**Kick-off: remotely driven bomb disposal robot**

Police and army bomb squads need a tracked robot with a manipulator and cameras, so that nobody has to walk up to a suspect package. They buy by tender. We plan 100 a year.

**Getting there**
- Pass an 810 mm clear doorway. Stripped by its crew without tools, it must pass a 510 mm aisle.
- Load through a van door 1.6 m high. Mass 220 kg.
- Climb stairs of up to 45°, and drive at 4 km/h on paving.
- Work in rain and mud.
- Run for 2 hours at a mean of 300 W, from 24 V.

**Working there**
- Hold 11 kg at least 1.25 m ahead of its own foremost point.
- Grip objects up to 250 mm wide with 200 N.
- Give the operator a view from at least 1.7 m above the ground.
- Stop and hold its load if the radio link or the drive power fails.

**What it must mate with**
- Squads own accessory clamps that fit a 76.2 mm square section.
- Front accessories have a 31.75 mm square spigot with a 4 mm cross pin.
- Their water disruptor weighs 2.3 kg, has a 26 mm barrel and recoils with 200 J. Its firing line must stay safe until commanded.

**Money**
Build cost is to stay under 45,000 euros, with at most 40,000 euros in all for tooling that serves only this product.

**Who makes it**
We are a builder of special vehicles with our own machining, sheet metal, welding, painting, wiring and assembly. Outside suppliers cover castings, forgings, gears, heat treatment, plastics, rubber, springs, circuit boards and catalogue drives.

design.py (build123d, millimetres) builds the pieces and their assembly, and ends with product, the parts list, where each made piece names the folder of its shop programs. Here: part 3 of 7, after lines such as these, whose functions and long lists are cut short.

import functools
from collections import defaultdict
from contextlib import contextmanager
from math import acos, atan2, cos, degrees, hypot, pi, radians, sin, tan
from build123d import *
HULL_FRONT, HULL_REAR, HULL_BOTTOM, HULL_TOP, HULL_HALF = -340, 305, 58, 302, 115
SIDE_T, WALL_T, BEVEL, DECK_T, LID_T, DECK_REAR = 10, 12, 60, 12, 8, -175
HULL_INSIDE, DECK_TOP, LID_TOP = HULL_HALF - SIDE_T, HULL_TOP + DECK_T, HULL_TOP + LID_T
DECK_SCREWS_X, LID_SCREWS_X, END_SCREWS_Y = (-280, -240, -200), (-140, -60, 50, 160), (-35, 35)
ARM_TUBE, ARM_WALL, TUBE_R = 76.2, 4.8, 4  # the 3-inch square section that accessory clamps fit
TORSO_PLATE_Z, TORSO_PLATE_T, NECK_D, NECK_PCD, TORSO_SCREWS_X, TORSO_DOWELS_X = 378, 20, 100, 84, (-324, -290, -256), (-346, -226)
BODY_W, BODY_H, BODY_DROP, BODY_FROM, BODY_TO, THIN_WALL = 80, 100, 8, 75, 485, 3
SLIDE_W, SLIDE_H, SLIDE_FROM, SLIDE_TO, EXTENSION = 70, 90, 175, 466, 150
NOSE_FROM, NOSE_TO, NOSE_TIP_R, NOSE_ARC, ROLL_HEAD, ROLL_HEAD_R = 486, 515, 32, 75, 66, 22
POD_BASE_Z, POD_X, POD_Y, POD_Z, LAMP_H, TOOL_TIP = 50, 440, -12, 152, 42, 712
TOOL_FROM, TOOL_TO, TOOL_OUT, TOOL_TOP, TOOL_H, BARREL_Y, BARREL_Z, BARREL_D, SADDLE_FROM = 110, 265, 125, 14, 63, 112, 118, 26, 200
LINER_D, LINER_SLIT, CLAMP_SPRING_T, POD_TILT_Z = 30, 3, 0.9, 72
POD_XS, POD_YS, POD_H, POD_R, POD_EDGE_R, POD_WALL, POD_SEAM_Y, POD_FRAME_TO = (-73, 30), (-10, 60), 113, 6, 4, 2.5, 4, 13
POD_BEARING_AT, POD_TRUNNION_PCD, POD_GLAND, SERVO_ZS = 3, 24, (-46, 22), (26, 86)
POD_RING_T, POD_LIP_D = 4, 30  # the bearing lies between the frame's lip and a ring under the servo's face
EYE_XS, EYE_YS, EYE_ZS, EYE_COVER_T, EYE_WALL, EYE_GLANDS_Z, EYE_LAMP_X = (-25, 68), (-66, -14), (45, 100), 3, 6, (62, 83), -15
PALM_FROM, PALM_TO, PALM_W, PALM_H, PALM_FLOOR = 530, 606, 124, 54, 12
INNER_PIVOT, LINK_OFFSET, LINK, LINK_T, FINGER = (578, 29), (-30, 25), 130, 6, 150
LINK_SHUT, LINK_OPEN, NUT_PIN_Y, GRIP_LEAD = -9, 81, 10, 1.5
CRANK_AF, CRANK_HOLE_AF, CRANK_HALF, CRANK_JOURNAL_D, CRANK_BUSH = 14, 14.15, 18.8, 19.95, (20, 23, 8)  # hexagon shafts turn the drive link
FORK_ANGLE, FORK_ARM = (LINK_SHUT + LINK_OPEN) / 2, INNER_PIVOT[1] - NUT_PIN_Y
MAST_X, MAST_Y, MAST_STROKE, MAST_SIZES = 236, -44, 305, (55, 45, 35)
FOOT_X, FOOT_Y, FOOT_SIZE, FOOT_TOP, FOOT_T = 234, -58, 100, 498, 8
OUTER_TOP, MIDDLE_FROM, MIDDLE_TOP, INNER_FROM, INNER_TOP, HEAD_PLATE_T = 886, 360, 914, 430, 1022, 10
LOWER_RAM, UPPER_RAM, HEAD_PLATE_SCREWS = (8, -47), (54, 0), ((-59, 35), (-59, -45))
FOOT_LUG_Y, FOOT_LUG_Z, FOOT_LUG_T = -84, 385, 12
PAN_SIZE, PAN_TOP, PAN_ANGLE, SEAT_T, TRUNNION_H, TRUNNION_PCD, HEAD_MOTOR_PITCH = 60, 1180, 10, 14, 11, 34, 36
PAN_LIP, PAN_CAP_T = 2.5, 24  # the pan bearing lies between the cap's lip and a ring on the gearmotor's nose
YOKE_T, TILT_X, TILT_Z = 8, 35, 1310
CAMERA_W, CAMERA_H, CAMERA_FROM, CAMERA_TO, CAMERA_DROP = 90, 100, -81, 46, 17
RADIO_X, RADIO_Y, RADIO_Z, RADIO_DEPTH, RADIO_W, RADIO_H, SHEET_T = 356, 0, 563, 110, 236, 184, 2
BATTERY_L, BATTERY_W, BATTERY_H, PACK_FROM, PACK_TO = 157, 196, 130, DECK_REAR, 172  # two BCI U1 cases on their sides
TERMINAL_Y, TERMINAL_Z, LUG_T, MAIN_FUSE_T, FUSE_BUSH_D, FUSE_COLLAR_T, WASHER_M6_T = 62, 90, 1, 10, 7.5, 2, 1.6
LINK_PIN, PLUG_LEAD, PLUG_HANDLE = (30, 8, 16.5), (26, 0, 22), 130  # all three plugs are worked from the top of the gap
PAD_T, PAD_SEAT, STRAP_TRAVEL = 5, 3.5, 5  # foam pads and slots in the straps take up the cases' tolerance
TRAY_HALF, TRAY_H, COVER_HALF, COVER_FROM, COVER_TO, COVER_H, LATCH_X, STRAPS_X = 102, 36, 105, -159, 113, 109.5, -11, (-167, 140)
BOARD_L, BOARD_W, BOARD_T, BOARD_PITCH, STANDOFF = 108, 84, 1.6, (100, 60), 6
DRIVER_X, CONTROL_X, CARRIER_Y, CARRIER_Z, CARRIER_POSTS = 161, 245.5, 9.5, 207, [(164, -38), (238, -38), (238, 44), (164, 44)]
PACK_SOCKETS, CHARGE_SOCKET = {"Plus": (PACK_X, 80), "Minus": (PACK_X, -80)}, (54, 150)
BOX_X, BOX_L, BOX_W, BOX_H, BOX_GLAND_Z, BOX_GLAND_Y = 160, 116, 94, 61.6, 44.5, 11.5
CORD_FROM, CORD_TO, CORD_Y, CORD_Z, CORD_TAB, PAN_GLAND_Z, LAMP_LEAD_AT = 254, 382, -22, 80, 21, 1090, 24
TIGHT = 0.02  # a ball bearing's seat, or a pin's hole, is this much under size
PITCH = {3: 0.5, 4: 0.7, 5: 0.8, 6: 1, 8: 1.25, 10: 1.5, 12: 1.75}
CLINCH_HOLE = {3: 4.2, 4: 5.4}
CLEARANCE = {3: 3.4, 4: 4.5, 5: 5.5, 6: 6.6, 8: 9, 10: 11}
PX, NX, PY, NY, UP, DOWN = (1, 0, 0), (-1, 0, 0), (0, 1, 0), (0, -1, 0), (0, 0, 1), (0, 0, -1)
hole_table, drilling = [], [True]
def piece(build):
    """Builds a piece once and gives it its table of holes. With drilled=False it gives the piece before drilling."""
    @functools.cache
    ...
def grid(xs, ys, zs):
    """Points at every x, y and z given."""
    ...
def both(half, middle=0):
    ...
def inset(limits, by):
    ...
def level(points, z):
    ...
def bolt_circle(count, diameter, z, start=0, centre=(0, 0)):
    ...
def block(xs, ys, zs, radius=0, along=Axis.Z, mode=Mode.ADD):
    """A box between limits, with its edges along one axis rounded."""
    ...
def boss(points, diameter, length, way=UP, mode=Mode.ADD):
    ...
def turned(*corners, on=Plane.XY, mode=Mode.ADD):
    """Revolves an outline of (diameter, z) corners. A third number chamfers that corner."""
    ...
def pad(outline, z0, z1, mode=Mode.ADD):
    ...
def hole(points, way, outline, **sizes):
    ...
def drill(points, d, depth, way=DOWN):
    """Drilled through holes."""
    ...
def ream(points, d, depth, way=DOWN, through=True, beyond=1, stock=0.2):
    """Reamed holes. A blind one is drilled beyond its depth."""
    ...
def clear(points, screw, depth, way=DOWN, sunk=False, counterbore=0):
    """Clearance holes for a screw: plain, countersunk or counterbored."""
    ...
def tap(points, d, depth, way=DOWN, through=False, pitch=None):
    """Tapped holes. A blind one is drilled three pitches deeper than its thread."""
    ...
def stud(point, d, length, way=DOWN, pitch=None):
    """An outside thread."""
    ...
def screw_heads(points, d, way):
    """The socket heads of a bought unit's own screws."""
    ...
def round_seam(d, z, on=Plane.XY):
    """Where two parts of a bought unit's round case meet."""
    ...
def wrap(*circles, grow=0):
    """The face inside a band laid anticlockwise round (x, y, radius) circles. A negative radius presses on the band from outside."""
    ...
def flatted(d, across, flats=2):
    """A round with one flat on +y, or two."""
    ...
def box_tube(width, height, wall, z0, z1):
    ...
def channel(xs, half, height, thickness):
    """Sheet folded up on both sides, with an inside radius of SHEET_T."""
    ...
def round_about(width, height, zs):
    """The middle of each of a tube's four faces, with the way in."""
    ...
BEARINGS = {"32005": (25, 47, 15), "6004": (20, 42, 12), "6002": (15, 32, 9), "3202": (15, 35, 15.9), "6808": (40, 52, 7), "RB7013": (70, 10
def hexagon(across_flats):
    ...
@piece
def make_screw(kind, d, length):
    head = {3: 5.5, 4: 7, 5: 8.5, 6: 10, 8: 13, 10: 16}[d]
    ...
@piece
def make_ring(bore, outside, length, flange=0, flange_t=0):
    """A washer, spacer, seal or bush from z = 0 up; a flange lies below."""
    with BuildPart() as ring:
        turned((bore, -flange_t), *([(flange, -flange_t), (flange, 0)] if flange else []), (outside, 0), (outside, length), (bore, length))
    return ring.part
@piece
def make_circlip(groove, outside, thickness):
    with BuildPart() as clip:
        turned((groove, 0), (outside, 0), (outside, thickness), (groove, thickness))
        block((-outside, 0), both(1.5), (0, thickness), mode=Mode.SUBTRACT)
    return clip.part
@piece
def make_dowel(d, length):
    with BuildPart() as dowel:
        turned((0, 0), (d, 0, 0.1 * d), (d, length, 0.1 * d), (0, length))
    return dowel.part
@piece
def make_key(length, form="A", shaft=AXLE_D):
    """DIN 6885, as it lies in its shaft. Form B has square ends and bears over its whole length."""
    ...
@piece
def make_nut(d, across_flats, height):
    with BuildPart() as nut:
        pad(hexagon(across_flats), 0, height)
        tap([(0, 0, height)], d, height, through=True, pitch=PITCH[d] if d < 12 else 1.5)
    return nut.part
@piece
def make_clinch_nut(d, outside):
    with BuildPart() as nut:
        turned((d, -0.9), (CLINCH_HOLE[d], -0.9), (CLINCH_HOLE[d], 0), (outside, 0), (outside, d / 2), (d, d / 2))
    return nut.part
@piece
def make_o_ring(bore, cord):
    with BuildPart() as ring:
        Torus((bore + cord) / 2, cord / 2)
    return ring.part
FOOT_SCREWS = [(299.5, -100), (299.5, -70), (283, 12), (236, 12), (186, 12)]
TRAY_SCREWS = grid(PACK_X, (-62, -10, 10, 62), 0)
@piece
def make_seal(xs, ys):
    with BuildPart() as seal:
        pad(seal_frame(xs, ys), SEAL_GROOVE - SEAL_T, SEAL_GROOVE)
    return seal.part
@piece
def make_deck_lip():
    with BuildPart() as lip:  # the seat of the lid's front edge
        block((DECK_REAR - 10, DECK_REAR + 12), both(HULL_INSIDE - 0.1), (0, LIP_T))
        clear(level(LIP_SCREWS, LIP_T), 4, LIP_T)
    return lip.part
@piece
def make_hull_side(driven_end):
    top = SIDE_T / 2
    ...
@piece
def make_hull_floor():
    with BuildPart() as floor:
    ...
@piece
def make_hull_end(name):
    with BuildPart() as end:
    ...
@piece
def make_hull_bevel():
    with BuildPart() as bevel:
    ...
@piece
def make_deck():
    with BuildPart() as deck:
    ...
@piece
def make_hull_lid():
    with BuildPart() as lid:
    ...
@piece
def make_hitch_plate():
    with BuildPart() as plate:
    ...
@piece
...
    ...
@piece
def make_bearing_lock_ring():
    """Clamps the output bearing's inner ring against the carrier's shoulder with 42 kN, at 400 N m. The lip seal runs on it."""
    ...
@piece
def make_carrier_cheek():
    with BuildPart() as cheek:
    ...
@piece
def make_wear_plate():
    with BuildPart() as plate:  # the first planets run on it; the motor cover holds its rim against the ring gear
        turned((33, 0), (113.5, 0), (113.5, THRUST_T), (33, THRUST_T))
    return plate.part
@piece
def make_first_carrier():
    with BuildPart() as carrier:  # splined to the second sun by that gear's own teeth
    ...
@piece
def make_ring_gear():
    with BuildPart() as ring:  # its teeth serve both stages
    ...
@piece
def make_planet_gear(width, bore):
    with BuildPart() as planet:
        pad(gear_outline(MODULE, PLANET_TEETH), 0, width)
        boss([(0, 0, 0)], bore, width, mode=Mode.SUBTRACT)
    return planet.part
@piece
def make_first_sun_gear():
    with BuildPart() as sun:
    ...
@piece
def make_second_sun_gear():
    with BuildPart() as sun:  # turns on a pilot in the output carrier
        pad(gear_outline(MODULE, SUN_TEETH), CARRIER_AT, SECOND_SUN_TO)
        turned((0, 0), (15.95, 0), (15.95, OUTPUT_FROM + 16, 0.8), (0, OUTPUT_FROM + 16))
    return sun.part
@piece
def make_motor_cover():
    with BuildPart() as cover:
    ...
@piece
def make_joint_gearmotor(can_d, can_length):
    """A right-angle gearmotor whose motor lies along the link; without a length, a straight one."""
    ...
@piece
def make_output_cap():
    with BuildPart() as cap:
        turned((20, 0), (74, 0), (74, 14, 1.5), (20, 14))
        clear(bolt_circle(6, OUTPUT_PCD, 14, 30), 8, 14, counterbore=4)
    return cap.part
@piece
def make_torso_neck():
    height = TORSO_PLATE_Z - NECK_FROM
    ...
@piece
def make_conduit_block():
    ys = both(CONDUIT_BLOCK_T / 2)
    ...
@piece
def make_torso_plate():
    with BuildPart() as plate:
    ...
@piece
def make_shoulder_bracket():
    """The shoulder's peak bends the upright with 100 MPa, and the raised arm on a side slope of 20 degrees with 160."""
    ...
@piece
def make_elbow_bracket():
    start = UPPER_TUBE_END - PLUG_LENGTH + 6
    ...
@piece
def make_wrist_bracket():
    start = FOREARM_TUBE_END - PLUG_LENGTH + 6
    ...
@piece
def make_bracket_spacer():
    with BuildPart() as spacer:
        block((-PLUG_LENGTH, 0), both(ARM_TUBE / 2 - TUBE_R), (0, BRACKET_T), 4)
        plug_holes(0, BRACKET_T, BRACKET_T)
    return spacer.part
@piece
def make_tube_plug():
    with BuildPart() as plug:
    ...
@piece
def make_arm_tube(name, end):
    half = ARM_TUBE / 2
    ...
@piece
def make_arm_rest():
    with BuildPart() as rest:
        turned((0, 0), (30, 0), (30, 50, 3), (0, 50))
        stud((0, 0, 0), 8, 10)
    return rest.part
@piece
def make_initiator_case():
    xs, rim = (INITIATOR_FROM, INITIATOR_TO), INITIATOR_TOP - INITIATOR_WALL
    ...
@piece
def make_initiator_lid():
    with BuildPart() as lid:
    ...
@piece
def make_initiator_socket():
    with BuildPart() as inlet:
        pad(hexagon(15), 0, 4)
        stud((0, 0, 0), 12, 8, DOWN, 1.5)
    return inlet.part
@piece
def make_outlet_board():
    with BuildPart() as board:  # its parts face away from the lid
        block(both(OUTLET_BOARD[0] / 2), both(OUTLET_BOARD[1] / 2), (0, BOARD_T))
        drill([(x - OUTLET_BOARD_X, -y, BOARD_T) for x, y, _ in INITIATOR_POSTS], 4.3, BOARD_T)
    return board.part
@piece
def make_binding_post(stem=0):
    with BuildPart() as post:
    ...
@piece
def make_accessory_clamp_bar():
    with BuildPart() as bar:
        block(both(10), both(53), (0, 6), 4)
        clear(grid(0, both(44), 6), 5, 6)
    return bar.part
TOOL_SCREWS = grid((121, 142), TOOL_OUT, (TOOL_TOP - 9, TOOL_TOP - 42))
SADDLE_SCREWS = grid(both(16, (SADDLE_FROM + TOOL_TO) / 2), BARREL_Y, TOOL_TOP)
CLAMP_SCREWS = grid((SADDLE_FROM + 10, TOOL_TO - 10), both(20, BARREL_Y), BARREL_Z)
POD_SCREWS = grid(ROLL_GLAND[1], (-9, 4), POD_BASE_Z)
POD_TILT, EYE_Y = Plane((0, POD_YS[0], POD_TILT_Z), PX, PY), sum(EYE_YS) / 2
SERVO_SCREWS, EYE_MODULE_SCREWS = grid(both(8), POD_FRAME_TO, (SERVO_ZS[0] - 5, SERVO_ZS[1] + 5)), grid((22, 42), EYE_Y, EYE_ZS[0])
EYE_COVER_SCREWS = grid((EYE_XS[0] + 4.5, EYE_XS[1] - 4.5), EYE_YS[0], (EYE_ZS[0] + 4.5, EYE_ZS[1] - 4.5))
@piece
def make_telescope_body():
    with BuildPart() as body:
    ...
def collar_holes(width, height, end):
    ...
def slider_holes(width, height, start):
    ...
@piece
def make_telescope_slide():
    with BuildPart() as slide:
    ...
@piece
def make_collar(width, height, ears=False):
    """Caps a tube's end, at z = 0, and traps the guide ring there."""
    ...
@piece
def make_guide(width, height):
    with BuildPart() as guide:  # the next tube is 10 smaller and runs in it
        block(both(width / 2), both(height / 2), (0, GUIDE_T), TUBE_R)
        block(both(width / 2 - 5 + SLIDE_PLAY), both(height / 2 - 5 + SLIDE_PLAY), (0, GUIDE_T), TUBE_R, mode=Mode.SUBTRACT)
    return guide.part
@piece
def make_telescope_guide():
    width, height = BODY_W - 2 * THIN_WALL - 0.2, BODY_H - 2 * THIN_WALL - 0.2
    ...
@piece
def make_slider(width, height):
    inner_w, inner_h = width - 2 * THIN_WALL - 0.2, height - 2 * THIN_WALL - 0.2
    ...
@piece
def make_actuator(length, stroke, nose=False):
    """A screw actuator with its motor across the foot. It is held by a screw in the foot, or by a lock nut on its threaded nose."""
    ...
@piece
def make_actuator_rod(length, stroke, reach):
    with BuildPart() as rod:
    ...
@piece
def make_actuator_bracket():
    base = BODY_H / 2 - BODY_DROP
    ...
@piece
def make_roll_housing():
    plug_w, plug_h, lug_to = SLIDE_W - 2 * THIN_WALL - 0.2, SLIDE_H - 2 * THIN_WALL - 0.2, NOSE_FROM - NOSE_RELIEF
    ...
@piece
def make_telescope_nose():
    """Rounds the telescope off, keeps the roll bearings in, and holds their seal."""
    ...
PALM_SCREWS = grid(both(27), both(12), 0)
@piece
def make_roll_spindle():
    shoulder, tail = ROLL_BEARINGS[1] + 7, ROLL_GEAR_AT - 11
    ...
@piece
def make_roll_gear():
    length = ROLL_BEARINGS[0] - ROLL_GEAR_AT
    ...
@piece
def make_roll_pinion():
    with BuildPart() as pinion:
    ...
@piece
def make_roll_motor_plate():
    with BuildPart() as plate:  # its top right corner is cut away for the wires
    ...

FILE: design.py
@piece
def make_planetary_gearmotor(d, length, shaft_d, pcd):
    with BuildPart() as motor:
        turned((0, -length), (d - 2, -length, 1), (d - 2, -0.45 * length), (d, -0.45 * length), (d, 0), (17.95, 0), (17.95, 3), (0, 3))
        shaft_seat(shaft_d)
        tap(bolt_circle(4, pcd, 0, 45), 3, 8)
    return motor.part


@piece
def make_slip_ring():
    with BuildPart() as ring:
        turned((0, -28), (25, -28, 1), (25, 0), (21.9, 0), (21.9, 6), (0, 6))
        shaft_seat(12)
    return ring.part


@piece
def make_slip_ring_rotor():
    with BuildPart() as rotor:
        turned((0, -20), (16, -20), (16, -15), (11.94, -15), (11.94, 20, 0.5), (0, 20))
    return rotor.part


# ---------------------------------------------------------------- Gripper

PALM_COVER_SCREWS = grid(both(53), both(18), PALM_TO)
OUTER_PIVOT = INNER_PIVOT[0] + LINK_OFFSET[0], INNER_PIVOT[1] + LINK_OFFSET[1]
LINK_AT = PALM_H / 2 + 0.3


@piece
def make_palm():
    floor = PALM_FROM + PALM_FLOOR
    with BuildPart() as palm:
        block(both(PALM_W / 2), both(PALM_H / 2), (PALM_FROM, PALM_TO), 2)
        block(both(48.5), both(19), (floor, PALM_TO), 8.5, mode=Mode.SUBTRACT)
        boss([(0, 0, PALM_FROM)], 40, 3, mode=Mode.SUBTRACT)
        ream([(0, 0, PALM_FROM + 3)], 18, PALM_FLOOR - 3, UP)
        clear(level(PALM_SCREWS, PALM_FROM), 6, PALM_FLOOR, UP)
        clear(bolt_circle(4, 26, PALM_FROM + 3, 45), 3, PALM_FLOOR - 3, UP)
        tap(PALM_COVER_SCREWS, 4, 11)
        for side in (-1, 1):
            tap(grid(both(OUTER_PIVOT[1]), side * PALM_H / 2, OUTER_PIVOT[0]), 6, 13, (0, -side, 0))
        ream(grid(both(INNER_PIVOT[1]), PALM_H / 2, INNER_PIVOT[0]), CRANK_BUSH[1], PALM_H, NY)
    return palm.part


@piece
def make_palm_cover():
    with BuildPart() as cover:
        block(both(PALM_W / 2), both(PALM_H / 2), (0, 3), 2)
        clear(level(PALM_COVER_SCREWS, 3), 4, 3)
    return cover.part


@piece
def make_gripper_nut():
    with BuildPart() as nut:
        block(both(7), both(NUT_PIN_Y + 5), both(9.5), 3)
        ream(grid(0, both(NUT_PIN_Y), 9.5), 5.98, 19)
        tap([(7, 0, 0)], 10, 14, NX, through=True)
    return nut.part


def crank_hexagon():
    return hexagon(CRANK_HOLE_AF).rotate(Axis.Z, 90 + FORK_ANGLE)

@piece
def make_finger_crank():
    reach = FORK_ARM / cos(radians(45)) + 1.5
    with BuildPart() as crank:  # its two forks straddle the nut
        pad(wrap((0, 0, 12), (reach - 2, -4.5, 2), (reach - 2, 4.5, 2)), *both(CRANK_HALF))
        block((12, 30), both(14), both(10), mode=Mode.SUBTRACT)
        block((FORK_ARM - 3.6, 40), both(3.05), both(CRANK_HALF), mode=Mode.SUBTRACT)
        drill([(0, 0, CRANK_HALF)], CRANK_AF - 0.5, 2 * CRANK_HALF)
        if drilling[0]:
            pad(crank_hexagon(), *both(CRANK_HALF), Mode.SUBTRACT)
    return crank.part


@piece
def make_crank_shaft():
    end = LINK_AT + LINK_T - 0.3
    with BuildPart() as shaft:  # bright hexagon bar h11, never over size; its end screws clamp links, journals and crank together
        pad(hexagon(CRANK_AF), -end, end)
        for side in (-1, 1):
            tap([(0, 0, side * end)], 6, 16, (0, 0, -side))
    return shaft.part


@piece
def make_crank_journal():
    with BuildPart() as journal:
        turned((0, CRANK_HALF), (CRANK_JOURNAL_D, CRANK_HALF, 0.4), (CRANK_JOURNAL_D, LINK_AT, 0.4), (0, LINK_AT))
        pad(hexagon(CRANK_HOLE_AF), CRANK_HALF, LINK_AT, Mode.SUBTRACT)
    return journal.part


@piece
def make_link(driven):
    with BuildPart() as link:
        pad(wrap((0, 0, 11.5 if driven else 8), (LINK, 0, 8)), *both(LINK_T / 2))
        if driven:
            drill([(0, 0, LINK_T / 2)], CRANK_AF - 0.5, LINK_T)
        if driven and drilling[0]:
            pad(hexagon(CRANK_HOLE_AF), *both(LINK_T / 2), Mode.SUBTRACT)
        ream(grid(LINK if driven else (0, LINK), 0, LINK_T / 2), 8.02, LINK_T)
    return link.part


@piece
def make_link_screw():
    with BuildPart() as screw:
        turned((0, 0), (7.97, 0), (7.97, 7), (13, 7), (13, 9.5, 0.6), (0, 9.5))
        stud((0, 0, 0), 6, 10)
        pad(hexagon(4), 7, 9.5, Mode.SUBTRACT)
    return screw.part


@piece
def make_finger():
    jaw = -(INNER_PIVOT[1] + LINK * sin(radians(LINK_SHUT)))
    with BuildPart() as finger:
        with BuildSketch() as blade:
            Polygon((0, jaw), (40, jaw), (63, 15), (86, jaw), (FINGER, jaw), (FINGER, 2), (96, 10), (63, 32), (28, 14), (2, 30), (-8, 2), align=None)
            fillet(blade.vertices().filter_by(lambda v: 20 < v.X < 100 and v.Y > 0), 6.5)
            with Locations(*grid((98, 107, 116, 125, 134, 143), jaw - 3.3, 0)):
                Circle(4.3, mode=Mode.SUBTRACT)
        extrude(amount=15, both=True)
        pad(wrap((0, 0, -jaw), (-2, 22, -jaw), (*LINK_OFFSET, -jaw)), *both(PALM_H / 2))
        for side in (-1, 1):
            tap(level([(0, 0), LINK_OFFSET], side * PALM_H / 2), 6, 13, (0, 0, -side))
    return finger.part


# ---------------------------------------------------------------- Arm camera and tool mount

@piece
def make_arm_camera_bracket():
    with BuildPart() as bracket:
        block((365, NOSE_FROM), (-40, 10), (0, 8), 4)
        block((SLIDE_TO - 3, NOSE_FROM + 9), (-50, -15), (0, 8), 5, mode=Mode.SUBTRACT)
        clear(level(POD_SCREWS, 8), 6, 8)
        clear(grid(both(10, POD_X), POD_Y, 0), 5, 8, UP, sunk=True)
        tap([(CORD_TO + 10, CORD_Y + CORD_TAB, 8)], 3, 8, through=True)
    return bracket.part


@piece
def make_arm_camera_post():
    height = POD_Z - POD_BASE_Z - 8
    with BuildPart() as post:
        turned((0, 0), (34, 0, 0.5), (34, height - 6), (54, height - 6, 1), (54, height), (0, height))
        tap(grid(both(10), 0, 0), 5, 10, UP)
        clear(grid(both(22), 0, height), 4, 6)
    return post.part


def pod_cover_screws(depth=0):
    return [(grid(x, (POD_SEAM_Y + POD_FRAME_TO) / 2, (22, POD_H - 16)), way) for x, way in zip(inset(POD_XS, depth), (PX, NX))]


@piece
def make_tilt_frame():
    lip = POD_WALL + 0.15
    with BuildPart() as plate:
        block(POD_XS, (POD_YS[0], POD_SEAM_Y), (0, POD_H), POD_R, Axis.Y)
        block(inset(POD_XS, lip), (POD_SEAM_Y, POD_FRAME_TO), inset((0, POD_H), lip), 9.5, Axis.Y)
        block(both(13, POD_GLAND[0]), (POD_YS[0] + 6, POD_FRAME_TO), inset((0, POD_H), 8), 8.5, Axis.Y, Mode.SUBTRACT)
        boss([(0, POD_FRAME_TO, POD_TILT_Z)], 35 - TIGHT, POD_FRAME_TO - POD_YS[0] - POD_BEARING_AT, NY, Mode.SUBTRACT)
        boss([POD_TILT.origin], POD_LIP_D, POD_BEARING_AT, PY, Mode.SUBTRACT)
        tap([(POD_GLAND[0], POD_YS[0], POD_GLAND[1])], 12, 6, PY, through=True, pitch=1.5)
        tap(SERVO_SCREWS, 3, 8, NY)
        tap(grid(both(22), 0, 0), 4, 8, UP)
        for points, way in pod_cover_screws(lip):
            tap(points, 3, 7, way)
    return plate.part


@piece
def make_tilt_cover():
    with BuildPart() as cover:
        block(POD_XS, (POD_SEAM_Y, POD_YS[1]), (0, POD_H), POD_R, Axis.Y)
        if drilling[0]:
            fillet(cover.edges().group_by(Axis.Y)[-1], POD_EDGE_R)
        block(inset(POD_XS, POD_WALL), (POD_SEAM_Y, POD_YS[1] - 4), inset((0, POD_H), POD_WALL), 9.5, Axis.Y, Mode.SUBTRACT)
        for points, way in pod_cover_screws():
            clear(points, 3, POD_WALL, way)
    return cover.part


@piece
def make_tilt_servo():
    """Built round its output, which points up."""
    ys = [z - POD_TILT_Z for z in SERVO_ZS]
    with BuildPart() as case:
        block(both(15), ys, (-40, 0), 3)
        block(both(13), inset(ys, -9), (-3, 0), 2)
        boss([(0, 0, 0)], 28.9, 0.8)
        shaft_seat(8)
        clear([(x, z - POD_TILT_Z, 0) for x, _, z in SERVO_SCREWS], 3, 3)
    return case.part


def servo_shaft_hole():
    return flatted(8.1, 7.1, 1)


@piece
def make_arm_camera_trunnion():
    face, flange, groove = EYE_YS[1] - POD_YS[0], -0.5, POD_BEARING_AT + BEARINGS["3202"][2]
    with BuildPart() as trunnion:
        turned((0, face), (34, face, 0.5), (34, flange, 0.5), (19, flange), (19, POD_BEARING_AT), (15, POD_BEARING_AT), (15, groove),
               (14.3, groove), (14.3, groove + 1.1), (15, groove + 1.1), (15, groove + 3, 0.5), (0, groove + 3))
        pad(servo_shaft_hole(), face, groove + 3, Mode.SUBTRACT)
        tap(bolt_circle(3, POD_TRUNNION_PCD, face, 60), 4, flange - face, UP, through=True)
    return trunnion.part


@piece
def make_tilt_bearing_ring():
    outside = BEARINGS["3202"][1] - 0.06
    with BuildPart() as ring:  # it centres the servo too
        turned((29, 0), (outside, 0, 0.4), (outside, POD_RING_T), (29, POD_RING_T, 0.3))
    return ring.part


@piece
def make_arm_camera_case():
    rim, floor = EYE_YS[0] + EYE_COVER_T, EYE_YS[1] - 3
    with BuildPart() as case:
        block(EYE_XS, (rim, EYE_YS[1]), EYE_ZS, 3, Axis.Y)
        block((EYE_XS[0] + EYE_WALL, EYE_XS[1] - 8), (rim, floor), inset(EYE_ZS, EYE_WALL), 8.5, Axis.Y, Mode.SUBTRACT)
        hole([(EYE_XS[1], EYE_Y, POD_TILT_Z)], NX, [(30, 0), (30, 5), (22, 5), (22, 8), (0, 8)], d=22, depth=8, through=True, bore=30, length=5)
        clear([(x, floor, POD_TILT_Z + z) for x, z, _ in bolt_circle(3, POD_TRUNNION_PCD, 0, 60)], 4, 3, PY)
        clear(EYE_MODULE_SCREWS, 3, EYE_WALL, UP)
        tap(grid(EYE_XS[0], EYE_Y, EYE_GLANDS_Z), 12, EYE_WALL + 1.5, PX, through=True, pitch=1.5)
        tap(grid(EYE_LAMP_X, both(12, EYE_Y), EYE_ZS[1]), 3, EYE_WALL + 3, through=True)
        tap([(x, rim, z) for x, _, z in EYE_COVER_SCREWS], 3, 7, PY)
    return case.part


@piece
def make_arm_camera_cover():
    with BuildPart() as cover:
        block(EYE_XS, (EYE_YS[0], EYE_YS[0] + EYE_COVER_T), EYE_ZS, 3, Axis.Y)
        clear(EYE_COVER_SCREWS, 3, EYE_COVER_T, PY)
    return cover.part


@piece
def make_camera_module():
    floor = EYE_ZS[0] + EYE_WALL
    with BuildPart() as module:
        block((16, 48), both(16, EYE_Y), (floor, POD_TILT_Z + 16), 2, Axis.X)
        boss([(48, EYE_Y, POD_TILT_Z)], 16, 11, PX)
        tap(level(EYE_MODULE_SCREWS, floor), 3, 8, UP)
    return module.part


@piece
def make_spot_lamp():
    """Shines along +x. Its foot is screwed down behind it."""
    with BuildPart() as lamp:
        block((-7, 12), both(18), (0, 3))
        block((8, 12), both(12), (0, 50))
        barrel = Plane((12, 0, LAMP_H), z_dir=PX)
        turned((0, 0), (44, 0, 3), (50, 20), (50, 72, 1), (44, 72), (44, 69), (0, 69), on=barrel)
        round_seam(50, 54, barrel)
        clear(grid(0, both(12), 3), 3, 3)
    return lamp.part


@piece
def make_lamp_lens(d, height):
    with BuildPart() as lens:
        turned((0, 0), (d, 0), (d, 3), *[(d * cos(radians(a)), 3 + height * sin(radians(a))) for a in (20, 40, 60, 80)], (0, 3 + height))
    return lens.part


@piece
def make_tool_mount():
    width = TOOL_OUT - BODY_W / 2
    with BuildPart() as mount:
        block((TOOL_FROM, TOOL_TO), (BODY_W / 2, TOOL_OUT), (TOOL_TOP - TOOL_H, TOOL_TOP), 3)
        block((152, TOOL_TO - 8), (BODY_W / 2 + 8, BARREL_Y - 12), (TOOL_TOP - TOOL_H, TOOL_TOP - 8), 10.5, mode=Mode.SUBTRACT)
        clear(TOOL_SCREWS, 8, width, NY, counterbore=width - 18)
        clear(level(SADDLE_SCREWS, TOOL_TOP - TOOL_H), 6, TOOL_H, UP, counterbore=TOOL_H - 22)
        tap(grid((170, 200), TOOL_OUT, -32), 4, 11, NY)
        tap(grid(TOOL_TO - 33, TOOL_OUT, (TOOL_TOP - TOOL_H / 2, *both(20, TOOL_TOP - TOOL_H / 2))), 8, 12, NY)  # for further accessories
        clip_holes("Tool mount", 8)
    return mount.part


@piece
def make_tool_saddle():
    with BuildPart() as saddle:
        block((SADDLE_FROM, TOOL_TO), both(27, BARREL_Y), (TOOL_TOP, BARREL_Z - 1), 2, Axis.X)
        block((SADDLE_FROM, TOOL_TO), both(18, BARREL_Y), (TOOL_TOP + 25, BARREL_Z - 28), 10.5, Axis.X, Mode.SUBTRACT)
        boss([(SADDLE_FROM, BARREL_Y, BARREL_Z)], LINER_D, TOOL_TO - SADDLE_FROM, PX, Mode.SUBTRACT)
        tap(SADDLE_SCREWS, 6, 16, UP)
        tap(level(CLAMP_SCREWS, BARREL_Z - 1), 6, 16)
    return saddle.part


@piece
def make_tool_clamp():
    with BuildPart() as clamp:
        block((SADDLE_FROM, TOOL_TO), both(27, BARREL_Y), (BARREL_Z + 1, BARREL_Z + 22), 2, Axis.X)
        boss([(SADDLE_FROM, BARREL_Y, BARREL_Z)], LINER_D, TOOL_TO - SADDLE_FROM, PX, Mode.SUBTRACT)
        clear(level(CLAMP_SCREWS, BARREL_Z + 22), 6, 21)
    return clamp.part


@piece
def make_tool_liner():
    """It is slit, so that four disc springs alone set its grip, to 1 kN. A shot of 200 J slides the tool back by 200 of the barrel's 433."""
    bore = BARREL_D - 0.1
    with BuildPart() as liner:
        turned((bore, SADDLE_FROM - 4, 0.5), (36, SADDLE_FROM - 4), (36, SADDLE_FROM - 0.3), (LINER_D, SADDLE_FROM - 0.3), (LINER_D, TOOL_TO),
               (40, TOOL_TO), (40, TOOL_TO + 14, 2), (bore, TOOL_TO + 14))
        if drilling[0]:
            block((-25, 0), both(LINER_SLIT / 2), (SADDLE_FROM - 4, TOOL_TO + 14), mode=Mode.SUBTRACT)
    return liner.part


@piece
def make_disruptor():
    with BuildPart() as tool:
        turned((0, 76), (38, 76, 3), (38, 150, 2), (BARREL_D, 150), (BARREL_D, TOOL_TIP), (0, TOOL_TIP))
    return tool.part


@piece
def make_laser_sight():
    with BuildPart() as sight:
        block((160, 210), (0, 4), (-42, 6))
        block((160, 210), (0, 10), (-14, 6))
        turned((0, 76), (28, 76, 3), (28, 105), (18, 105), (18, 158), (34, 158, 2), (34, 242, 2), (0, 242), on=Plane((0, 20, -4), z_dir=PX))
        clear(grid((170, 200), 4, -32), 4, 4, NY)
    return sight.part


# ---------------------------------------------------------------- Mast

FOOT_FROM, DRAIN_Z, CORD_SEAL_T = LID_TOP + FOOT_T, 3.5, 1.5
LOWER_RAM_LENGTH, LOWER_RAM_FROM = 365, FOOT_TOP + FOOT_T
UPPER_RAM_FROM = MIDDLE_TOP - LOWER_RAM_LENGTH
OUTRIGGER_Z, OUTRIGGER_SIZE, RADIO_PLATE_T = LOWER_RAM_FROM + 20, 40, 6
RADIO_SCREWS = grid(RADIO_X, both(22, MAST_Y), (560, 610))
SPEAKER_X, SPEAKER_Z, SPEAKER_SIZE, SPEAKER_TURN = 182, 450, 104, 50
SPEAKER_SCREWS = ((-20, -61), (20, -61))
FOOT_TOP_SCREWS = grid(both(40, FOOT_X), both(40, FOOT_Y), FOOT_T)


@piece
def make_mast_foot_lug():
    with BuildPart() as lug:
        block(both(20), both(32), (0, FOOT_LUG_T), 5)
        tap([(0, 0, FOOT_LUG_T)], 8, FOOT_LUG_T, through=True)
    return lug.part


@piece
def make_mast_base():
    with BuildPart() as base:
        block((PACK_TO, HULL_REAR), (-HULL_HALF, 25), (0, FOOT_T), 4)
        drill([(MAST_X, MAST_Y, FOOT_T)], 20.5, FOOT_T)
        drill([(MAST_X + LOWER_RAM[0], MAST_Y + LOWER_RAM[1], FOOT_T)], 20, FOOT_T)  # for the driver
        block(both(12, HULL_REAR), both(7, END_SCREWS_Y[0]), (0, FOOT_T), 5, mode=Mode.SUBTRACT)  # clears one of the lid's screws
        clear(level(FOOT_SCREWS, FOOT_T), 5, FOOT_T)
    return base.part


@piece
def make_mast_foot():
    with BuildPart() as foot:
        box_tube(FOOT_SIZE, FOOT_SIZE, 5, FOOT_FROM, FOOT_TOP)
        lugs = [Vector(x, y).rotate(Axis.Z, SPEAKER_TURN) for x, y in SPEAKER_SCREWS]
        tap([(SPEAKER_X - FOOT_X + lug.X, -FOOT_SIZE / 2, SPEAKER_Z + lug.Y) for lug in lugs], 4, 5, PY, through=True)
        clip_holes("Mast foot", 5)
        drill([(FOOT_SIZE / 2, 0, FOOT_FROM + DRAIN_Z)], 5, 5, NX)  # drains rain through a gap in the weld
    return foot.part


@piece
def make_mast_foot_top():
    with BuildPart() as top:
        block(both(FOOT_SIZE / 2, FOOT_X), both(FOOT_SIZE / 2, FOOT_Y), (0, FOOT_T), TUBE_R)
        block(both(MAST_SIZES[0] / 2 + 0.15, MAST_X), both(MAST_SIZES[0] / 2 + 0.15, MAST_Y), (0, FOOT_T), TUBE_R, mode=Mode.SUBTRACT)
        clear([(MAST_X + LOWER_RAM[0], MAST_Y + LOWER_RAM[1], FOOT_T)], 6, FOOT_T)
        tap(FOOT_TOP_SCREWS, 5, FOOT_T, through=True)  # for accessories
    return top.part


@piece
def make_mast_tube(stage, z0, z1):
    size = MAST_SIZES[stage]
    with BuildPart() as tube:
        box_tube(size, size, THIN_WALL, z0, z1)
        if stage < 2:
            collar_holes(size, size, z1)
        if stage > 0:
            slider_holes(size, size, z0)
        else:
            drill([(size / 2, 0, z0 + DRAIN_Z)], 5, THIN_WALL, NX)  # drains rain through a gap in the weld
    return tube.part


@piece
def make_radio_outrigger():
    with BuildPart() as outrigger:
        box_tube(OUTRIGGER_SIZE, OUTRIGGER_SIZE, THIN_WALL, MAST_X + MAST_SIZES[0] / 2, RADIO_X - RADIO_PLATE_T)
    return outrigger.part


@piece
def make_radio_plate():
    with BuildPart() as plate:
        block(both(34, MAST_Y), (OUTRIGGER_Z - 28, 622), (0, RADIO_PLATE_T), 5)
        tap([(y, z, RADIO_PLATE_T) for _, y, z in RADIO_SCREWS], 6, RADIO_PLATE_T, through=True)
        drill([(MAST_Y, OUTRIGGER_Z - 10, RADIO_PLATE_T)], 8, RADIO_PLATE_T)  # vents the outrigger
    return plate.part


@piece
def make_speaker():
    half = SPEAKER_SIZE / 2
    with BuildPart() as speaker:
        block(both(half), both(half), (0, 56), 8)
        chamfer(speaker.edges().group_by(Axis.Z)[-1], 3)
        with BuildSketch(Plane.XY.offset(56)):
            with GridLocations(8, 0, 11, 1):
                Rectangle(3.5, SPEAKER_SIZE)
        extrude(amount=-5, mode=Mode.SUBTRACT)
        with BuildSketch(Plane.XY.offset(6)):  # the seam of its back
            RectangleRounded(SPEAKER_SIZE + 2, SPEAKER_SIZE + 2, 9)
            RectangleRounded(SPEAKER_SIZE - 2, SPEAKER_SIZE - 2, 7, mode=Mode.SUBTRACT)
        extrude(amount=1, mode=Mode.SUBTRACT)
        block(both(28), (-half - 16, -half), (0, 3))
        clear(level(SPEAKER_SCREWS, 3), 4, 3)
    return speaker.part


# ---------------------------------------------------------------- Pan and tilt head

HEAD_MOTOR_SCREWS = grid(both(HEAD_MOTOR_PITCH / 2), both(HEAD_MOTOR_PITCH / 2), 0)
YOKE_Z, YOKE_HALF = PAN_TOP + TRUNNION_H, CAMERA_W / 2 + TRUNNION_H
YOKE_SCREWS = grid(both(14, TILT_X), both(YOKE_HALF + SEAT_T / 2), 0)
PAN_BEARING_D, PAN_BEARING_AT = BEARINGS["3202"][1], -PAN_LIP - BEARINGS["3202"][2]
HEAD_LAMP_X, ZOOM_SCREWS_X = -8, (-45, -5)


@piece
def make_head_plate():
    with BuildPart() as plate:
        pad(wrap((-64, 40, 5), (-64, -50, 5), (30, -50, 5), (*UPPER_RAM, 12), (30, 40, 5)), 0, HEAD_PLATE_T)
        drill([(0, 0, HEAD_PLATE_T)], 20.5, HEAD_PLATE_T)
        clear([(*UPPER_RAM, HEAD_PLATE_T)], 6, HEAD_PLATE_T)
        tap(level(HEAD_PLATE_SCREWS, HEAD_PLATE_T), 6, HEAD_PLATE_T, through=True)  # for accessories
    return plate.part


@piece
def make_pan_housing():
    with BuildPart() as housing:
        box_tube(PAN_SIZE, PAN_SIZE, THIN_WALL, INNER_TOP + HEAD_PLATE_T, PAN_TOP - 5)
        for points, way in round_about(PAN_SIZE, PAN_SIZE, PAN_TOP - 10):
            clear(points, 3, THIN_WALL, way)
        drill([(0, -PAN_SIZE / 2, PAN_GLAND_Z)], 16.5, THIN_WALL, PY)
        drill([(0, PAN_SIZE / 2, PAN_GLAND_Z)], 20, THIN_WALL, NY)
    return housing.part


def trunnion_seat():
    """The seat of a 6002 bearing under z = 0, with a gearmotor's holes on the far face."""
    boss([(0, 0, 0)], 32 - TIGHT, 9, DOWN, Mode.SUBTRACT)
    boss([(0, 0, 0)], 26, SEAT_T, DOWN, Mode.SUBTRACT)
    tap(level(HEAD_MOTOR_SCREWS, -SEAT_T), 3, 7, UP)


@piece
def make_pan_cap():
    spigot = PAN_SIZE - 2 * THIN_WALL - 0.2
    with BuildPart() as cap:
        block(both(PAN_SIZE / 2 + 4), both(PAN_SIZE / 2 + 4), (-5, 0), 6)
        block(both(spigot / 2), both(spigot / 2), (-PAN_CAP_T, -5), 3)
        for d, top in ((PAN_BEARING_D - TIGHT, -PAN_LIP), (30, 0.5 - PAN_LIP), (21, 0)):
            boss([(0, 0, top)], d, PAN_CAP_T + top, DOWN, Mode.SUBTRACT)
        tap(level(HEAD_MOTOR_SCREWS, -PAN_CAP_T), 3, 7, UP)
        for points, way in round_about(spigot, spigot, -10):
            tap(points, 3, 5.8, way)
    return cap.part


@piece
def make_pan_spindle():
    """Runs in a double-row angular bearing, whose rows take a 3 g jolt of the head as 410 N; the gearmotor only turns it."""
    groove, end = PAN_BEARING_AT - 1.1, PAN_BEARING_AT - 3
    with BuildPart() as spindle:
        turned((8.02, end), (15, end, 0.5), (15, groove), (14.3, groove), (14.3, PAN_BEARING_AT), (15, PAN_BEARING_AT), (15, -PAN_LIP), (20, -PAN_LIP),
               (20, 3), (44, 3, 0.5), (44, TRUNNION_H, 0.5), (8.02, TRUNNION_H))
        tap(bolt_circle(4, TRUNNION_PCD, TRUNNION_H, 45), 4, TRUNNION_H - 3, through=True)
        tap([(0, 22, 7)], 4, 19, NY, through=True)
    return spindle.part

@piece
def make_pan_bearing_ring():
    top, outside = PAN_BEARING_AT + PAN_CAP_T - 0.1, PAN_BEARING_D - 0.06
    with BuildPart() as ring:  # it centres the gearmotor too
        turned((26, 0, 0.4), (outside, 0), (outside, top, 0.4), (30, top), (30, 3), (26, 3))
    return ring.part


@piece
def make_head_gearmotor():
    with BuildPart() as motor:
        turned((0, -56), (26, -56, 3), (30, -44), (42, -42, 3), (42, 0), (25.95, 0), (25.95, 2), (0, 2))
        block(both(22), both(22), (-3, 0), 3)
        shaft_seat(8)
        clear(HEAD_MOTOR_SCREWS, 3, 3)
    return motor.part


@piece
def make_trunnion():
    with BuildPart() as trunnion:
        turned((8.02, -10), (15, -10, 0.5), (15, 0), (20, 0), (20, 3), (44, 3, 0.5), (44, TRUNNION_H, 0.5), (8.02, TRUNNION_H))
        tap(bolt_circle(4, TRUNNION_PCD, TRUNNION_H, 45), 4, TRUNNION_H - 3, through=True)
        tap([(0, 22, 7)], 4, 19, NY, through=True)
    return trunnion.part


@piece
def make_yoke_base():
    edge = YOKE_HALF + SEAT_T - 4
    with BuildPart() as base:
        pad(wrap((-22, 30, 8), (-22, -30, 8), (TILT_X - 20, -edge, 4), (TILT_X + 20, -edge, 4), (TILT_X + 20, edge, 4), (TILT_X - 20, edge, 4)), 0, YOKE_T)
        clear(bolt_circle(4, TRUNNION_PCD, YOKE_T, 45), 4, YOKE_T, sunk=True)
        clear(level(YOKE_SCREWS, YOKE_T), 5, YOKE_T)
        clip_holes("Yoke base", YOKE_T)
    return base.part


@piece
def make_yoke_arm():
    foot = YOKE_Z + YOKE_T - TILT_Z
    with BuildPart() as arm:
        block(both(24), (foot, 26), (-SEAT_T, 0), 4)
        trunnion_seat()
        tap(grid(both(14), foot, -SEAT_T / 2), 5, 14, PY)
    return arm.part


@piece
def make_camera_housing():
    """Built along z, which runs to the rear from the tilt axis; y is up."""
    with BuildPart() as housing:
        box_tube(CAMERA_W, CAMERA_H, THIN_WALL, CAMERA_FROM, CAMERA_TO)
        for points, way in round_about(CAMERA_W, CAMERA_H, (CAMERA_FROM + 5, CAMERA_TO - 5)):
            clear(points, 3, THIN_WALL, way)
        for side in (-1, 1):
            clear([(side * CAMERA_W / 2, y + CAMERA_DROP, z) for y, z, _ in bolt_circle(4, TRUNNION_PCD, 0, 45)], 4, THIN_WALL, (-side, 0, 0))
        clear(grid(0, -CAMERA_H / 2, ZOOM_SCREWS_X), 4, THIN_WALL, PY)
        tap(grid(both(12), CAMERA_H / 2, HEAD_LAMP_X), 3, THIN_WALL, NY, through=True)
        drill([(0, CAMERA_H / 2, LAMP_LEAD_AT)], 8, THIN_WALL, NY)
    return housing.part


@piece
def make_camera_end(name):
    width, height = CAMERA_W - 2 * THIN_WALL - 0.2, CAMERA_H - 2 * THIN_WALL - 0.2
    with BuildPart() as end:
        block(both(CAMERA_W / 2), both(CAMERA_H / 2), (-4, 0), TUBE_R)
        block(both(width / 2), both(height / 2), (0, 9), 3)
        boss([(0, 0, 0)], 63, 9, mode=Mode.SUBTRACT)
        if name == "Camera front":
            boss([(0, 0, -4)], 52, 4, mode=Mode.SUBTRACT)
        else:
            tap([(0, 0, -4)], 12, 4, UP, through=True, pitch=1.5)
        for points, way in round_about(width, height, 5):
            tap(points, 3, 6.5, way)
    return end.part


@piece
def make_zoom_camera():
    floor = THIN_WALL - CAMERA_H / 2
    with BuildPart() as camera:
        block(both(26), both(29), (-58, 15), 3)
        block(both(12), (floor, -29), (-55, 5))
        boss([(0, 0, -58)], 46, 14, DOWN)
        tap(grid(0, floor, ZOOM_SCREWS_X), 4, 8, PY)
    return camera.part


# ---------------------------------------------------------------- Radio box
# Built with z to the rear from its front face, x to the right and y up.

RADIO_LID_SCREWS = grid(both(RADIO_W / 2 - 4), (-70, 0, 70), RADIO_DEPTH)
RADIO_END_SCREWS = [(grid(0, side * RADIO_H / 2, (25, 85)), (0, -side, 0)) for side in (-1, 1)]
ANTENNAS, ANTENNA_Z, RADIO_GLAND, RADIO_SET_SCREWS = (-92, -10), 40, (60, -60, 0), grid((20, 90), (-35, 15), 0)
TETHER_SOCKET = (25, 62, 0)
STOP_BUTTON = (88, RADIO_H / 2, 26)  # on the box's top, behind the mast


@piece
def make_radio_box():
    """Front, top and bottom, folded from one sheet."""
    with BuildPart() as box:
        channel(both(RADIO_W / 2), RADIO_H / 2, RADIO_DEPTH, SHEET_T)
        clear([(y - RADIO_Y, z - RADIO_Z, 0) for _, y, z in RADIO_SCREWS], 6, SHEET_T, UP)
        for points, way in RADIO_END_SCREWS:
            clear([(x, y, z) for x in both(RADIO_W / 2 - 4) for _, y, z in points], 3, SHEET_T, way)
        drill(grid(ANTENNAS, RADIO_H / 2, ANTENNA_Z), 12.2, SHEET_T, NY)
        drill([RADIO_GLAND, TETHER_SOCKET], 12.2, SHEET_T, UP)
        drill([STOP_BUTTON], 20.5, SHEET_T, NY)
        clear(RADIO_SET_SCREWS, 4, SHEET_T, UP)
        drill([tuple(clip_place("radio box").position)], CLINCH_HOLE[4], SHEET_T, UP)
    return box.part


@piece
def make_radio_box_end():
    """Lies flat: x runs to the rear and y up."""
    half = RADIO_H / 2 - SHEET_T
    with BuildPart() as end:
        block((SHEET_T, RADIO_DEPTH), both(half), both(4), SHEET_T + 0.2)
        for points, way in RADIO_END_SCREWS:
            tap([(z, -way[1] * half, 0) for _, _, z in points], 3, 8, way)
        tap([(RADIO_DEPTH, y, 0) for _, y, _ in RADIO_LID_SCREWS[:3]], 3, 8, NX)
    return end.part


@piece
def make_radio_box_lid():
    with BuildPart() as lid:
        block(both(RADIO_W / 2 + 1), both(RADIO_H / 2 + 1), (0, 3), 4)
        clear(level(RADIO_LID_SCREWS, 3), 3, 3)
    return lid.part


@piece
def make_antenna(length, d, lean):
    with BuildPart() as antenna:
        turned((0, 0), (18, 0), (18, 26, 2), (0, 26))
        round_seam(18, 10)
        sleeve, tip = 0.4 * length, 0.8 * length
        turned((0, 0), (d, 0), (d, sleeve, 1), (0.75 * d, sleeve), (0.7 * d, tip), (0.5 * d, tip), (0.4 * d, length - 20, 1), (0, length - 20),
               on=Plane((0, 0, 20), z_dir=(-sin(radians(lean)), 0, cos(radians(lean)))))
        stud((0, 0, 0), 12, 10, DOWN, 1.5)
    return antenna.part


# ---------------------------------------------------------------- Battery pack and deck fittings

PACK_TOP = LID_TOP + SHEET_T + BATTERY_H
COVER_TOP = PACK_TOP + PAD_SEAT + SHEET_T
STRAP_SCREW_Z, LATCH_SCREW_Z, KEEPER_SCREW_Z = 24, 18, 70  # above the lid
STRAP_REACH = PACK_TOP + 1 - LID_TOP - STRAP_SCREW_Z


def tray_nuts(side):
    return grid(STRAPS_X, side * TRAY_HALF, STRAP_SCREW_Z) + grid(both(5, LATCH_X), side * TRAY_HALF, LATCH_SCREW_Z)


def cover_nuts(side):
    return grid(both(5, LATCH_X), side * COVER_HALF, COVER_TOP - LID_TOP - KEEPER_SCREW_Z)


@piece
def make_battery():
    """Its terminals face +x."""
    with BuildPart() as battery:
        block((-BATTERY_L, -22), both(BATTERY_W / 2 - 1), (0, BATTERY_H), 5, Axis.X)
        block((-22, 0), both(BATTERY_W / 2), (0, BATTERY_H), 4, Axis.X)
        tap(grid(0, both(TERMINAL_Y), TERMINAL_Z), 6, 12, NX)
    return battery.part


@piece
def make_main_fuse():
    with BuildPart() as fuse:  # lies under the lug on the pack's plus pole
        block(both(9), both(9), (0, MAIN_FUSE_T), 3)
        drill([(0, 0, MAIN_FUSE_T)], FUSE_BUSH_D + 0.1, MAIN_FUSE_T)
    return fuse.part


@piece
def make_terminal_boot(under, over):
    """Pushed onto a terminal bolt's head, over the lug and what lies under and over it. The lead leaves toward +x."""
    with BuildPart() as boot:
        block((-11, 16), both(11), (0, under + 13), 3)
        block((-9.5, 16), both(9.5), (0, under + 11.5), mode=Mode.SUBTRACT)
        boss([(0, 0, under + LUG_T + over + 0.5)], 13, 11 - over)
        pad(hexagon(10), under, under + LUG_T + over + 4, Mode.SUBTRACT)
    return boot.part


@piece
def make_pack_socket():
    with BuildPart() as socket:  # has a pin on each side of the lid
        pad(hexagon(19), 0, 5)
        turned((0, -LID_T - 16), (14, -LID_T - 16, 1), (14, 19, 1), (0, 19))
        stud((0, 0, 0), 16, LID_T, DOWN, 1.5)
    return socket.part


@piece
def make_link_socket():
    """Its tag lies on a battery's pole, and its pin points up along y."""
    along, up, out = LINK_PIN
    with BuildPart() as socket:
        block((-8, along + 10), both(8), (0, LUG_T))
        block(both(10, along), (0, up + 5), (0, out + 9), 2, Axis.Y)
        turned((0, 0), (14, 0), (14, 19, 1), (0, 19), on=Plane(LINK_PIN, z_dir=PY))
        clear([(0, 0, LUG_T)], 6, LUG_T)
    return socket.part


@piece
def make_pack_plug(handle=0):
    """Its lead leaves toward +x."""
    with BuildPart() as plug:
        turned((0, 5), (21, 5), (21, 30, 2), (0, 30))
        boss([(0, 0, PLUG_LEAD[2])], 13, PLUG_LEAD[0], PX)
        boss([(0, 0, 5)], 14, 14.5, mode=Mode.SUBTRACT)
        if handle:
            boss([(-2, 0, 30)], 8, handle - 34)
            block((-18, 14), both(5), (handle - 8, handle), 3, Axis.X)
    return plug.part


@piece
def make_battery_pad():
    with BuildPart() as strip:
        block(both(5), both(40), (0, PAD_T))
    return strip.part


@piece
def make_battery_tray():
    with BuildPart() as tray:
        channel((PACK_FROM, PACK_TO), TRAY_HALF, TRAY_H, SHEET_T)
        clear(level(TRAY_SCREWS, SHEET_T), 5, SHEET_T)
        for side in (-1, 1):
            drill(tray_nuts(side), CLINCH_HOLE[3], SHEET_T, (0, -side, 0))
        drill(level(PACK_SOCKETS.values(), SHEET_T), 23, SHEET_T)
    return tray.part


@piece
def make_battery_spacer():
    with BuildPart() as spacer:
        block((PACK_FROM + BATTERY_L + PAD_SEAT, PACK_TO - BATTERY_L - PAD_SEAT), both(44), (0, 10), 3)
        clear(level(TRAY_SCREWS[1:3], 10), 5, 10)
    return spacer.part


@piece
def make_battery_strap():
    """Upside down, as it is folded."""
    with BuildPart() as strap:
        channel(both(7), TRAY_HALF + 1, STRAP_REACH + 8, 1)
        for side in (-1, 1):
            drill(grid(0, side * (TRAY_HALF + 1), (25, 45, 65, 85)), 6, 1, (0, -side, 0))
        with BuildSketch(Plane.XZ):
            with Locations((0, STRAP_REACH)):
                SlotCenterToCenter(STRAP_TRAVEL, CLEARANCE[3], rotation=90)
        extrude(amount=TRAY_HALF + 1, both=True, mode=Mode.SUBTRACT)
    return strap.part


@piece
def make_battery_cover():
    """Upside down, as it is folded."""
    with BuildPart() as cover:
        channel((COVER_FROM, COVER_TO), COVER_HALF, COVER_H, SHEET_T)
        for side in (-1, 1):
            drill(cover_nuts(side), CLINCH_HOLE[3], SHEET_T, (0, -side, 0))
    return cover.part


@piece
def make_draw_latch():
    """y is up from the lid, z out from the tray."""
    with BuildPart() as latch:
        block(both(10), (LATCH_SCREW_Z - 6, 27), (0, 2))
        block(both(8), (23, 27), (0, 10))
        block(both(8), (23, KEEPER_SCREW_Z - 5), (9, 13), 1.5, Axis.X)
        block(both(6), (KEEPER_SCREW_Z - 8, KEEPER_SCREW_Z - 5), (5.5, 11))
        boss(grid(-9.5, (25, KEEPER_SCREW_Z - 18), 11), 3.5, 19, PX)  # its rivets
        clear(grid(both(5), LATCH_SCREW_Z, 2), 3, 2)
    return latch.part


@piece
def make_latch_keeper():
    with BuildPart() as keeper:
        block(both(10), (-11, 6), (0, 2), 2)
        block(both(9), (-11, -4), (0, 5.5))
        block(both(6.1), (-8, -4), (2, 5.5), mode=Mode.SUBTRACT)
        clear(grid(both(5), 0, 2), 3, 2)
    return keeper.part


@piece
def make_drive_camera():
    with BuildPart() as camera:
        block((-19, 16), both(24), (0, 46), 3, Axis.X)
        turned((0, 0), (30, 0), (22, 6), (0, 6), on=Plane((-19, 0, 25), z_dir=PX), mode=Mode.SUBTRACT)
        turned((0, 0), (14, 0), (14, 3, 1), (0, 3), on=Plane((-13, 0, 25), z_dir=NX))
        screw_heads(grid(-19, both(18), (6, 40)), 4, NX)
        tap(grid(0, both(12), 0), 4, 10, UP)
    return camera.part


@piece
def make_deck_lamp():
    with BuildPart() as lamp:
        block((-8, 15), both(17), (0, 8), 3)
        turned((0, -14), (36, -14), (54, 0), (54, 10), (0, 10), on=DECK_LAMP_FACE)
        tap(grid(0, both(12), 0), 4, 10, UP)
    return lamp.part


DECK_LAMP_FACE = Plane((-6, -7, 28), z_dir=(-cos(radians(50)), -sin(radians(50)), 0))


# ---------------------------------------------------------------- Electrics

FLOOR_Z, BOARD_Z = HULL_BOTTOM + WALL_T, CARRIER_Z + 3 + STANDOFF
BOARD_HOLES = grid(both(BOARD_PITCH[0] / 2), both(BOARD_PITCH[1] / 2), 0)
TRACTION_DRIVER_SCREWS, PIVOT_DRIVER_SCREWS = grid(both(51), both(40), 3), grid(both(45), -76, 3)
CONTACTOR_SCREWS, FUSE_SCREWS = grid(both(32, -45), 77, 3), grid(both(32, 40), 77, 3)
BOX_POSTS = grid((-24, -6, 12), (-26, 16), 0)
# Cable clips: the piece that carries each, the spot under the cable, the way out of that face, the way along the cable, and the bore
CLIPS = {
    "floor": ("Hull floor", (190, 64, WALL_T), UP, PX, 6),
    "cross shaft": ("Hull floor", (116, 80, WALL_T), UP, NX, 6),
    "rear wall": ("Hull rear", (0, -62, 250), NX, PY, 6),  # leads the head feed's loop away from the pivot gear
    "lid clip": ("Hull lid", (260, 22, 0), DOWN, NX, 4),
    "torso": ("Torso plate", (NECK_D / 2, -34, TORSO_PLATE_T / 2), PX, UP, 8),
    "upper arm": ("Upper arm tube", (215, 10, ARM_TUBE / 2), UP, PX, 8),
    "elbow": ("Upper arm tube", (345, -26, ARM_TUBE / 2), UP, NY, 11),
    "wrist": ("Tool mount", (165, 66, TOOL_TOP), UP, NX, 8),
    "mast foot": ("Mast foot", (15, FOOT_SIZE / 2, 470), PY, UP, 8),
    "radio box": ("Radio box", (84, 72, 0), DOWN, PY, 4),
    "yoke": ("Yoke base", (TILT_X, -52, 0), DOWN, PX, 11),
}


def clip_place(name):
    """A clip's screw hole, with x along the cable."""
    _, at, out, along, bore = CLIPS[name]
    return Plane(at, along, out).location * Pos(0, -bore / 2 - 7)


def clip_holes(host, wall=0):
    for name in [name for name in CLIPS if CLIPS[name][0] == host]:
        tap([tuple(clip_place(name).position)], 4, wall or 6, tuple(-Vector(CLIPS[name][2])), through=bool(wall))


@piece
def make_cable_clip(bore):
    middle = [(-5, bore / 2 + 7, bore / 2 + 1.6)]
    with BuildPart() as clip:
        block(both(5), (-5, bore / 2 + 7), (0, 1.5))
        boss(middle, bore + 3, 10, PX)
        boss(middle, bore, 10, PX, Mode.SUBTRACT)
        clear([(0, 0, 1.5)], 4, 1.5)
    return clip.part


@piece
def make_gland(d, bore, thread=6):
    with BuildPart() as gland:
        pad(hexagon(d + 3), 0, 3.5)
        turned((0, 0), (d, 0), (d, 5.5), (d + 4, 5.5), (d + 4, 20, 2), (0, 20))
        stud((0, 0, 0), d, thread, DOWN, 1.5)
        boss([(0, 0, -thread)], bore, thread + 20, mode=Mode.SUBTRACT)
    return gland.part


@piece
def make_board():
    with BuildPart() as board:
        block(both(BOARD_L / 2), both(BOARD_W / 2), (0, BOARD_T))
        drill(BOARD_HOLES, 3.2, BOARD_T, UP)
    return board.part


@piece
def make_board_carrier():
    with BuildPart() as carrier:
        block((DRIVER_X - BOARD_W / 2, CONTROL_X + BOARD_W / 2), both(BOARD_L / 2, CARRIER_Y), (0, 3), 4)
        clear(level(CARRIER_POSTS, 3), 4, 3)
        tap([(middle + y, CARRIER_Y + x, 3) for middle in (DRIVER_X, CONTROL_X) for x, y, _ in BOARD_HOLES], 3, 3, through=True)
    return carrier.part


@piece
def make_standoff(d, across_flats, length):
    with BuildPart() as standoff:
        pad(hexagon(across_flats), 0, length)
        stud((0, 0, 0), d, 6)
        hole([(0, 0, length)], DOWN, [(d, 0), (d, min(8, length - 0.7)), (0, min(8, length - 0.7))], tap=d, pitch=PITCH[d], length=min(8, length - 0.7))
    return standoff.part


@piece
def make_floor_unit(length, width, height, feet):
    (x0, y0, _), (x1, y1, _) = feet[0], feet[-1]
    with BuildPart() as case:
        block(both(length / 2, (x0 + x1) / 2), both(width / 2, (y0 + y1) / 2), (0, height), 3)
        block((x0 - 6, x1 + 6), (y0 - 6, y1 + 6), (0, 3), 3)
        clear(feet, 4, 3)
    return case.part


@piece
def make_panel_switch(mushroom):
    with BuildPart() as switch:
        turned((0, 0), (26, 0), (26, 5, 1), *([(16, 5), (16, 14), (38, 14), (38, 25, 4), (0, 25)] if mushroom else [(0, 5)]))
        block(both(1), both(9), (5, 24))
        stud((0, 0, 0), 20, 20, DOWN, 1.5)
    return switch.part


@piece
def make_capped_socket(d):
    with BuildPart() as socket:
        pad(hexagon(d + 5), 0, 3)
        turned((0, 3), (d + 3, 3), (d + 3, 14, 1.5), (0, 14))
        stud((0, 0, 0), d, d, DOWN, 1.5)
    return socket.part


@piece
def make_bulkhead_socket():
    with BuildPart() as socket:
        pad(hexagon(25), 0, 4)
        stud((0, 0, 0), 20, DECK_T, DOWN, 1.5)
        stud((0, 0, 4), 23, 8, UP, 1)
    return socket.part


@piece
def make_arm_plug():
    with BuildPart() as plug:
        turned((0, 4), (30, 4, 1), (30, 18), (0, 18))
        block(both(15), both(16), (17, 58), 6, Axis.X)
        boss([(0, 16, 42)], 22, 4, PY)
        hole([(0, 0, 4)], UP, [(23, 0), (23, 9), (0, 9)], tap=23, pitch=1, length=9)
    return plug.part


@piece
def make_mast_plug():
    with BuildPart() as plug:
        turned((0, 4), (28, 4, 1), (28, 20, 1), (24, 20), (24, 58, 2), (18, 58), (18, 72, 2), (0, 72))
        hole([(0, 0, 4)], UP, [(23, 0), (23, 9), (0, 9)], tap=23, pitch=1, length=9)
    return plug.part


@piece
def make_tether_post():
    with BuildPart() as post:
        turned((0, 0), (14, 0), (14, 135), (26, 135, 2), (26, 158, 2), (12, 158), (12, 178), (18, 178, 1), (18, 200, 3), (0, 200))
        stud((0, 0, 0), 8, LID_T)
    return post.part


@piece
def make_radio_set():
    with BuildPart() as radio:
        block((8, 102), (-44, 26), (0, 46), 4)
        tap(RADIO_SET_SCREWS, 4, 8, UP)
    return radio.part


@piece
def make_forearm_box():
    """Floor and ends; y runs to the wrist."""
    with BuildPart() as box:
        channel(both(BOX_W / 2 - SHEET_T - 0.3), BOX_L / 2, BOX_H - 2 * SHEET_T, SHEET_T)
        clear([(y, x, 0) for x, y, _ in BOARD_HOLES], 3, SHEET_T, UP)
        drill([(0, -BOX_L / 2, BOX_GLAND_Z)], 16.5, SHEET_T, PY)
        for x, d in zip(both(BOX_GLAND_Y), (12.2, 16.5)):
            drill([(x, BOX_L / 2, BOX_GLAND_Z)], d, SHEET_T, NY)
    return box.part


@piece
def make_forearm_box_cover():
    """Upside down, as it is folded."""
    with BuildPart() as cover:
        channel(both(BOX_L / 2), BOX_W / 2, BOX_H, SHEET_T)
        clear(BOARD_HOLES, 3, SHEET_T, UP)
        drill([(x, -y, 0) for x, y, _ in BOX_POSTS], 8.2, SHEET_T, UP)
    return cover.part
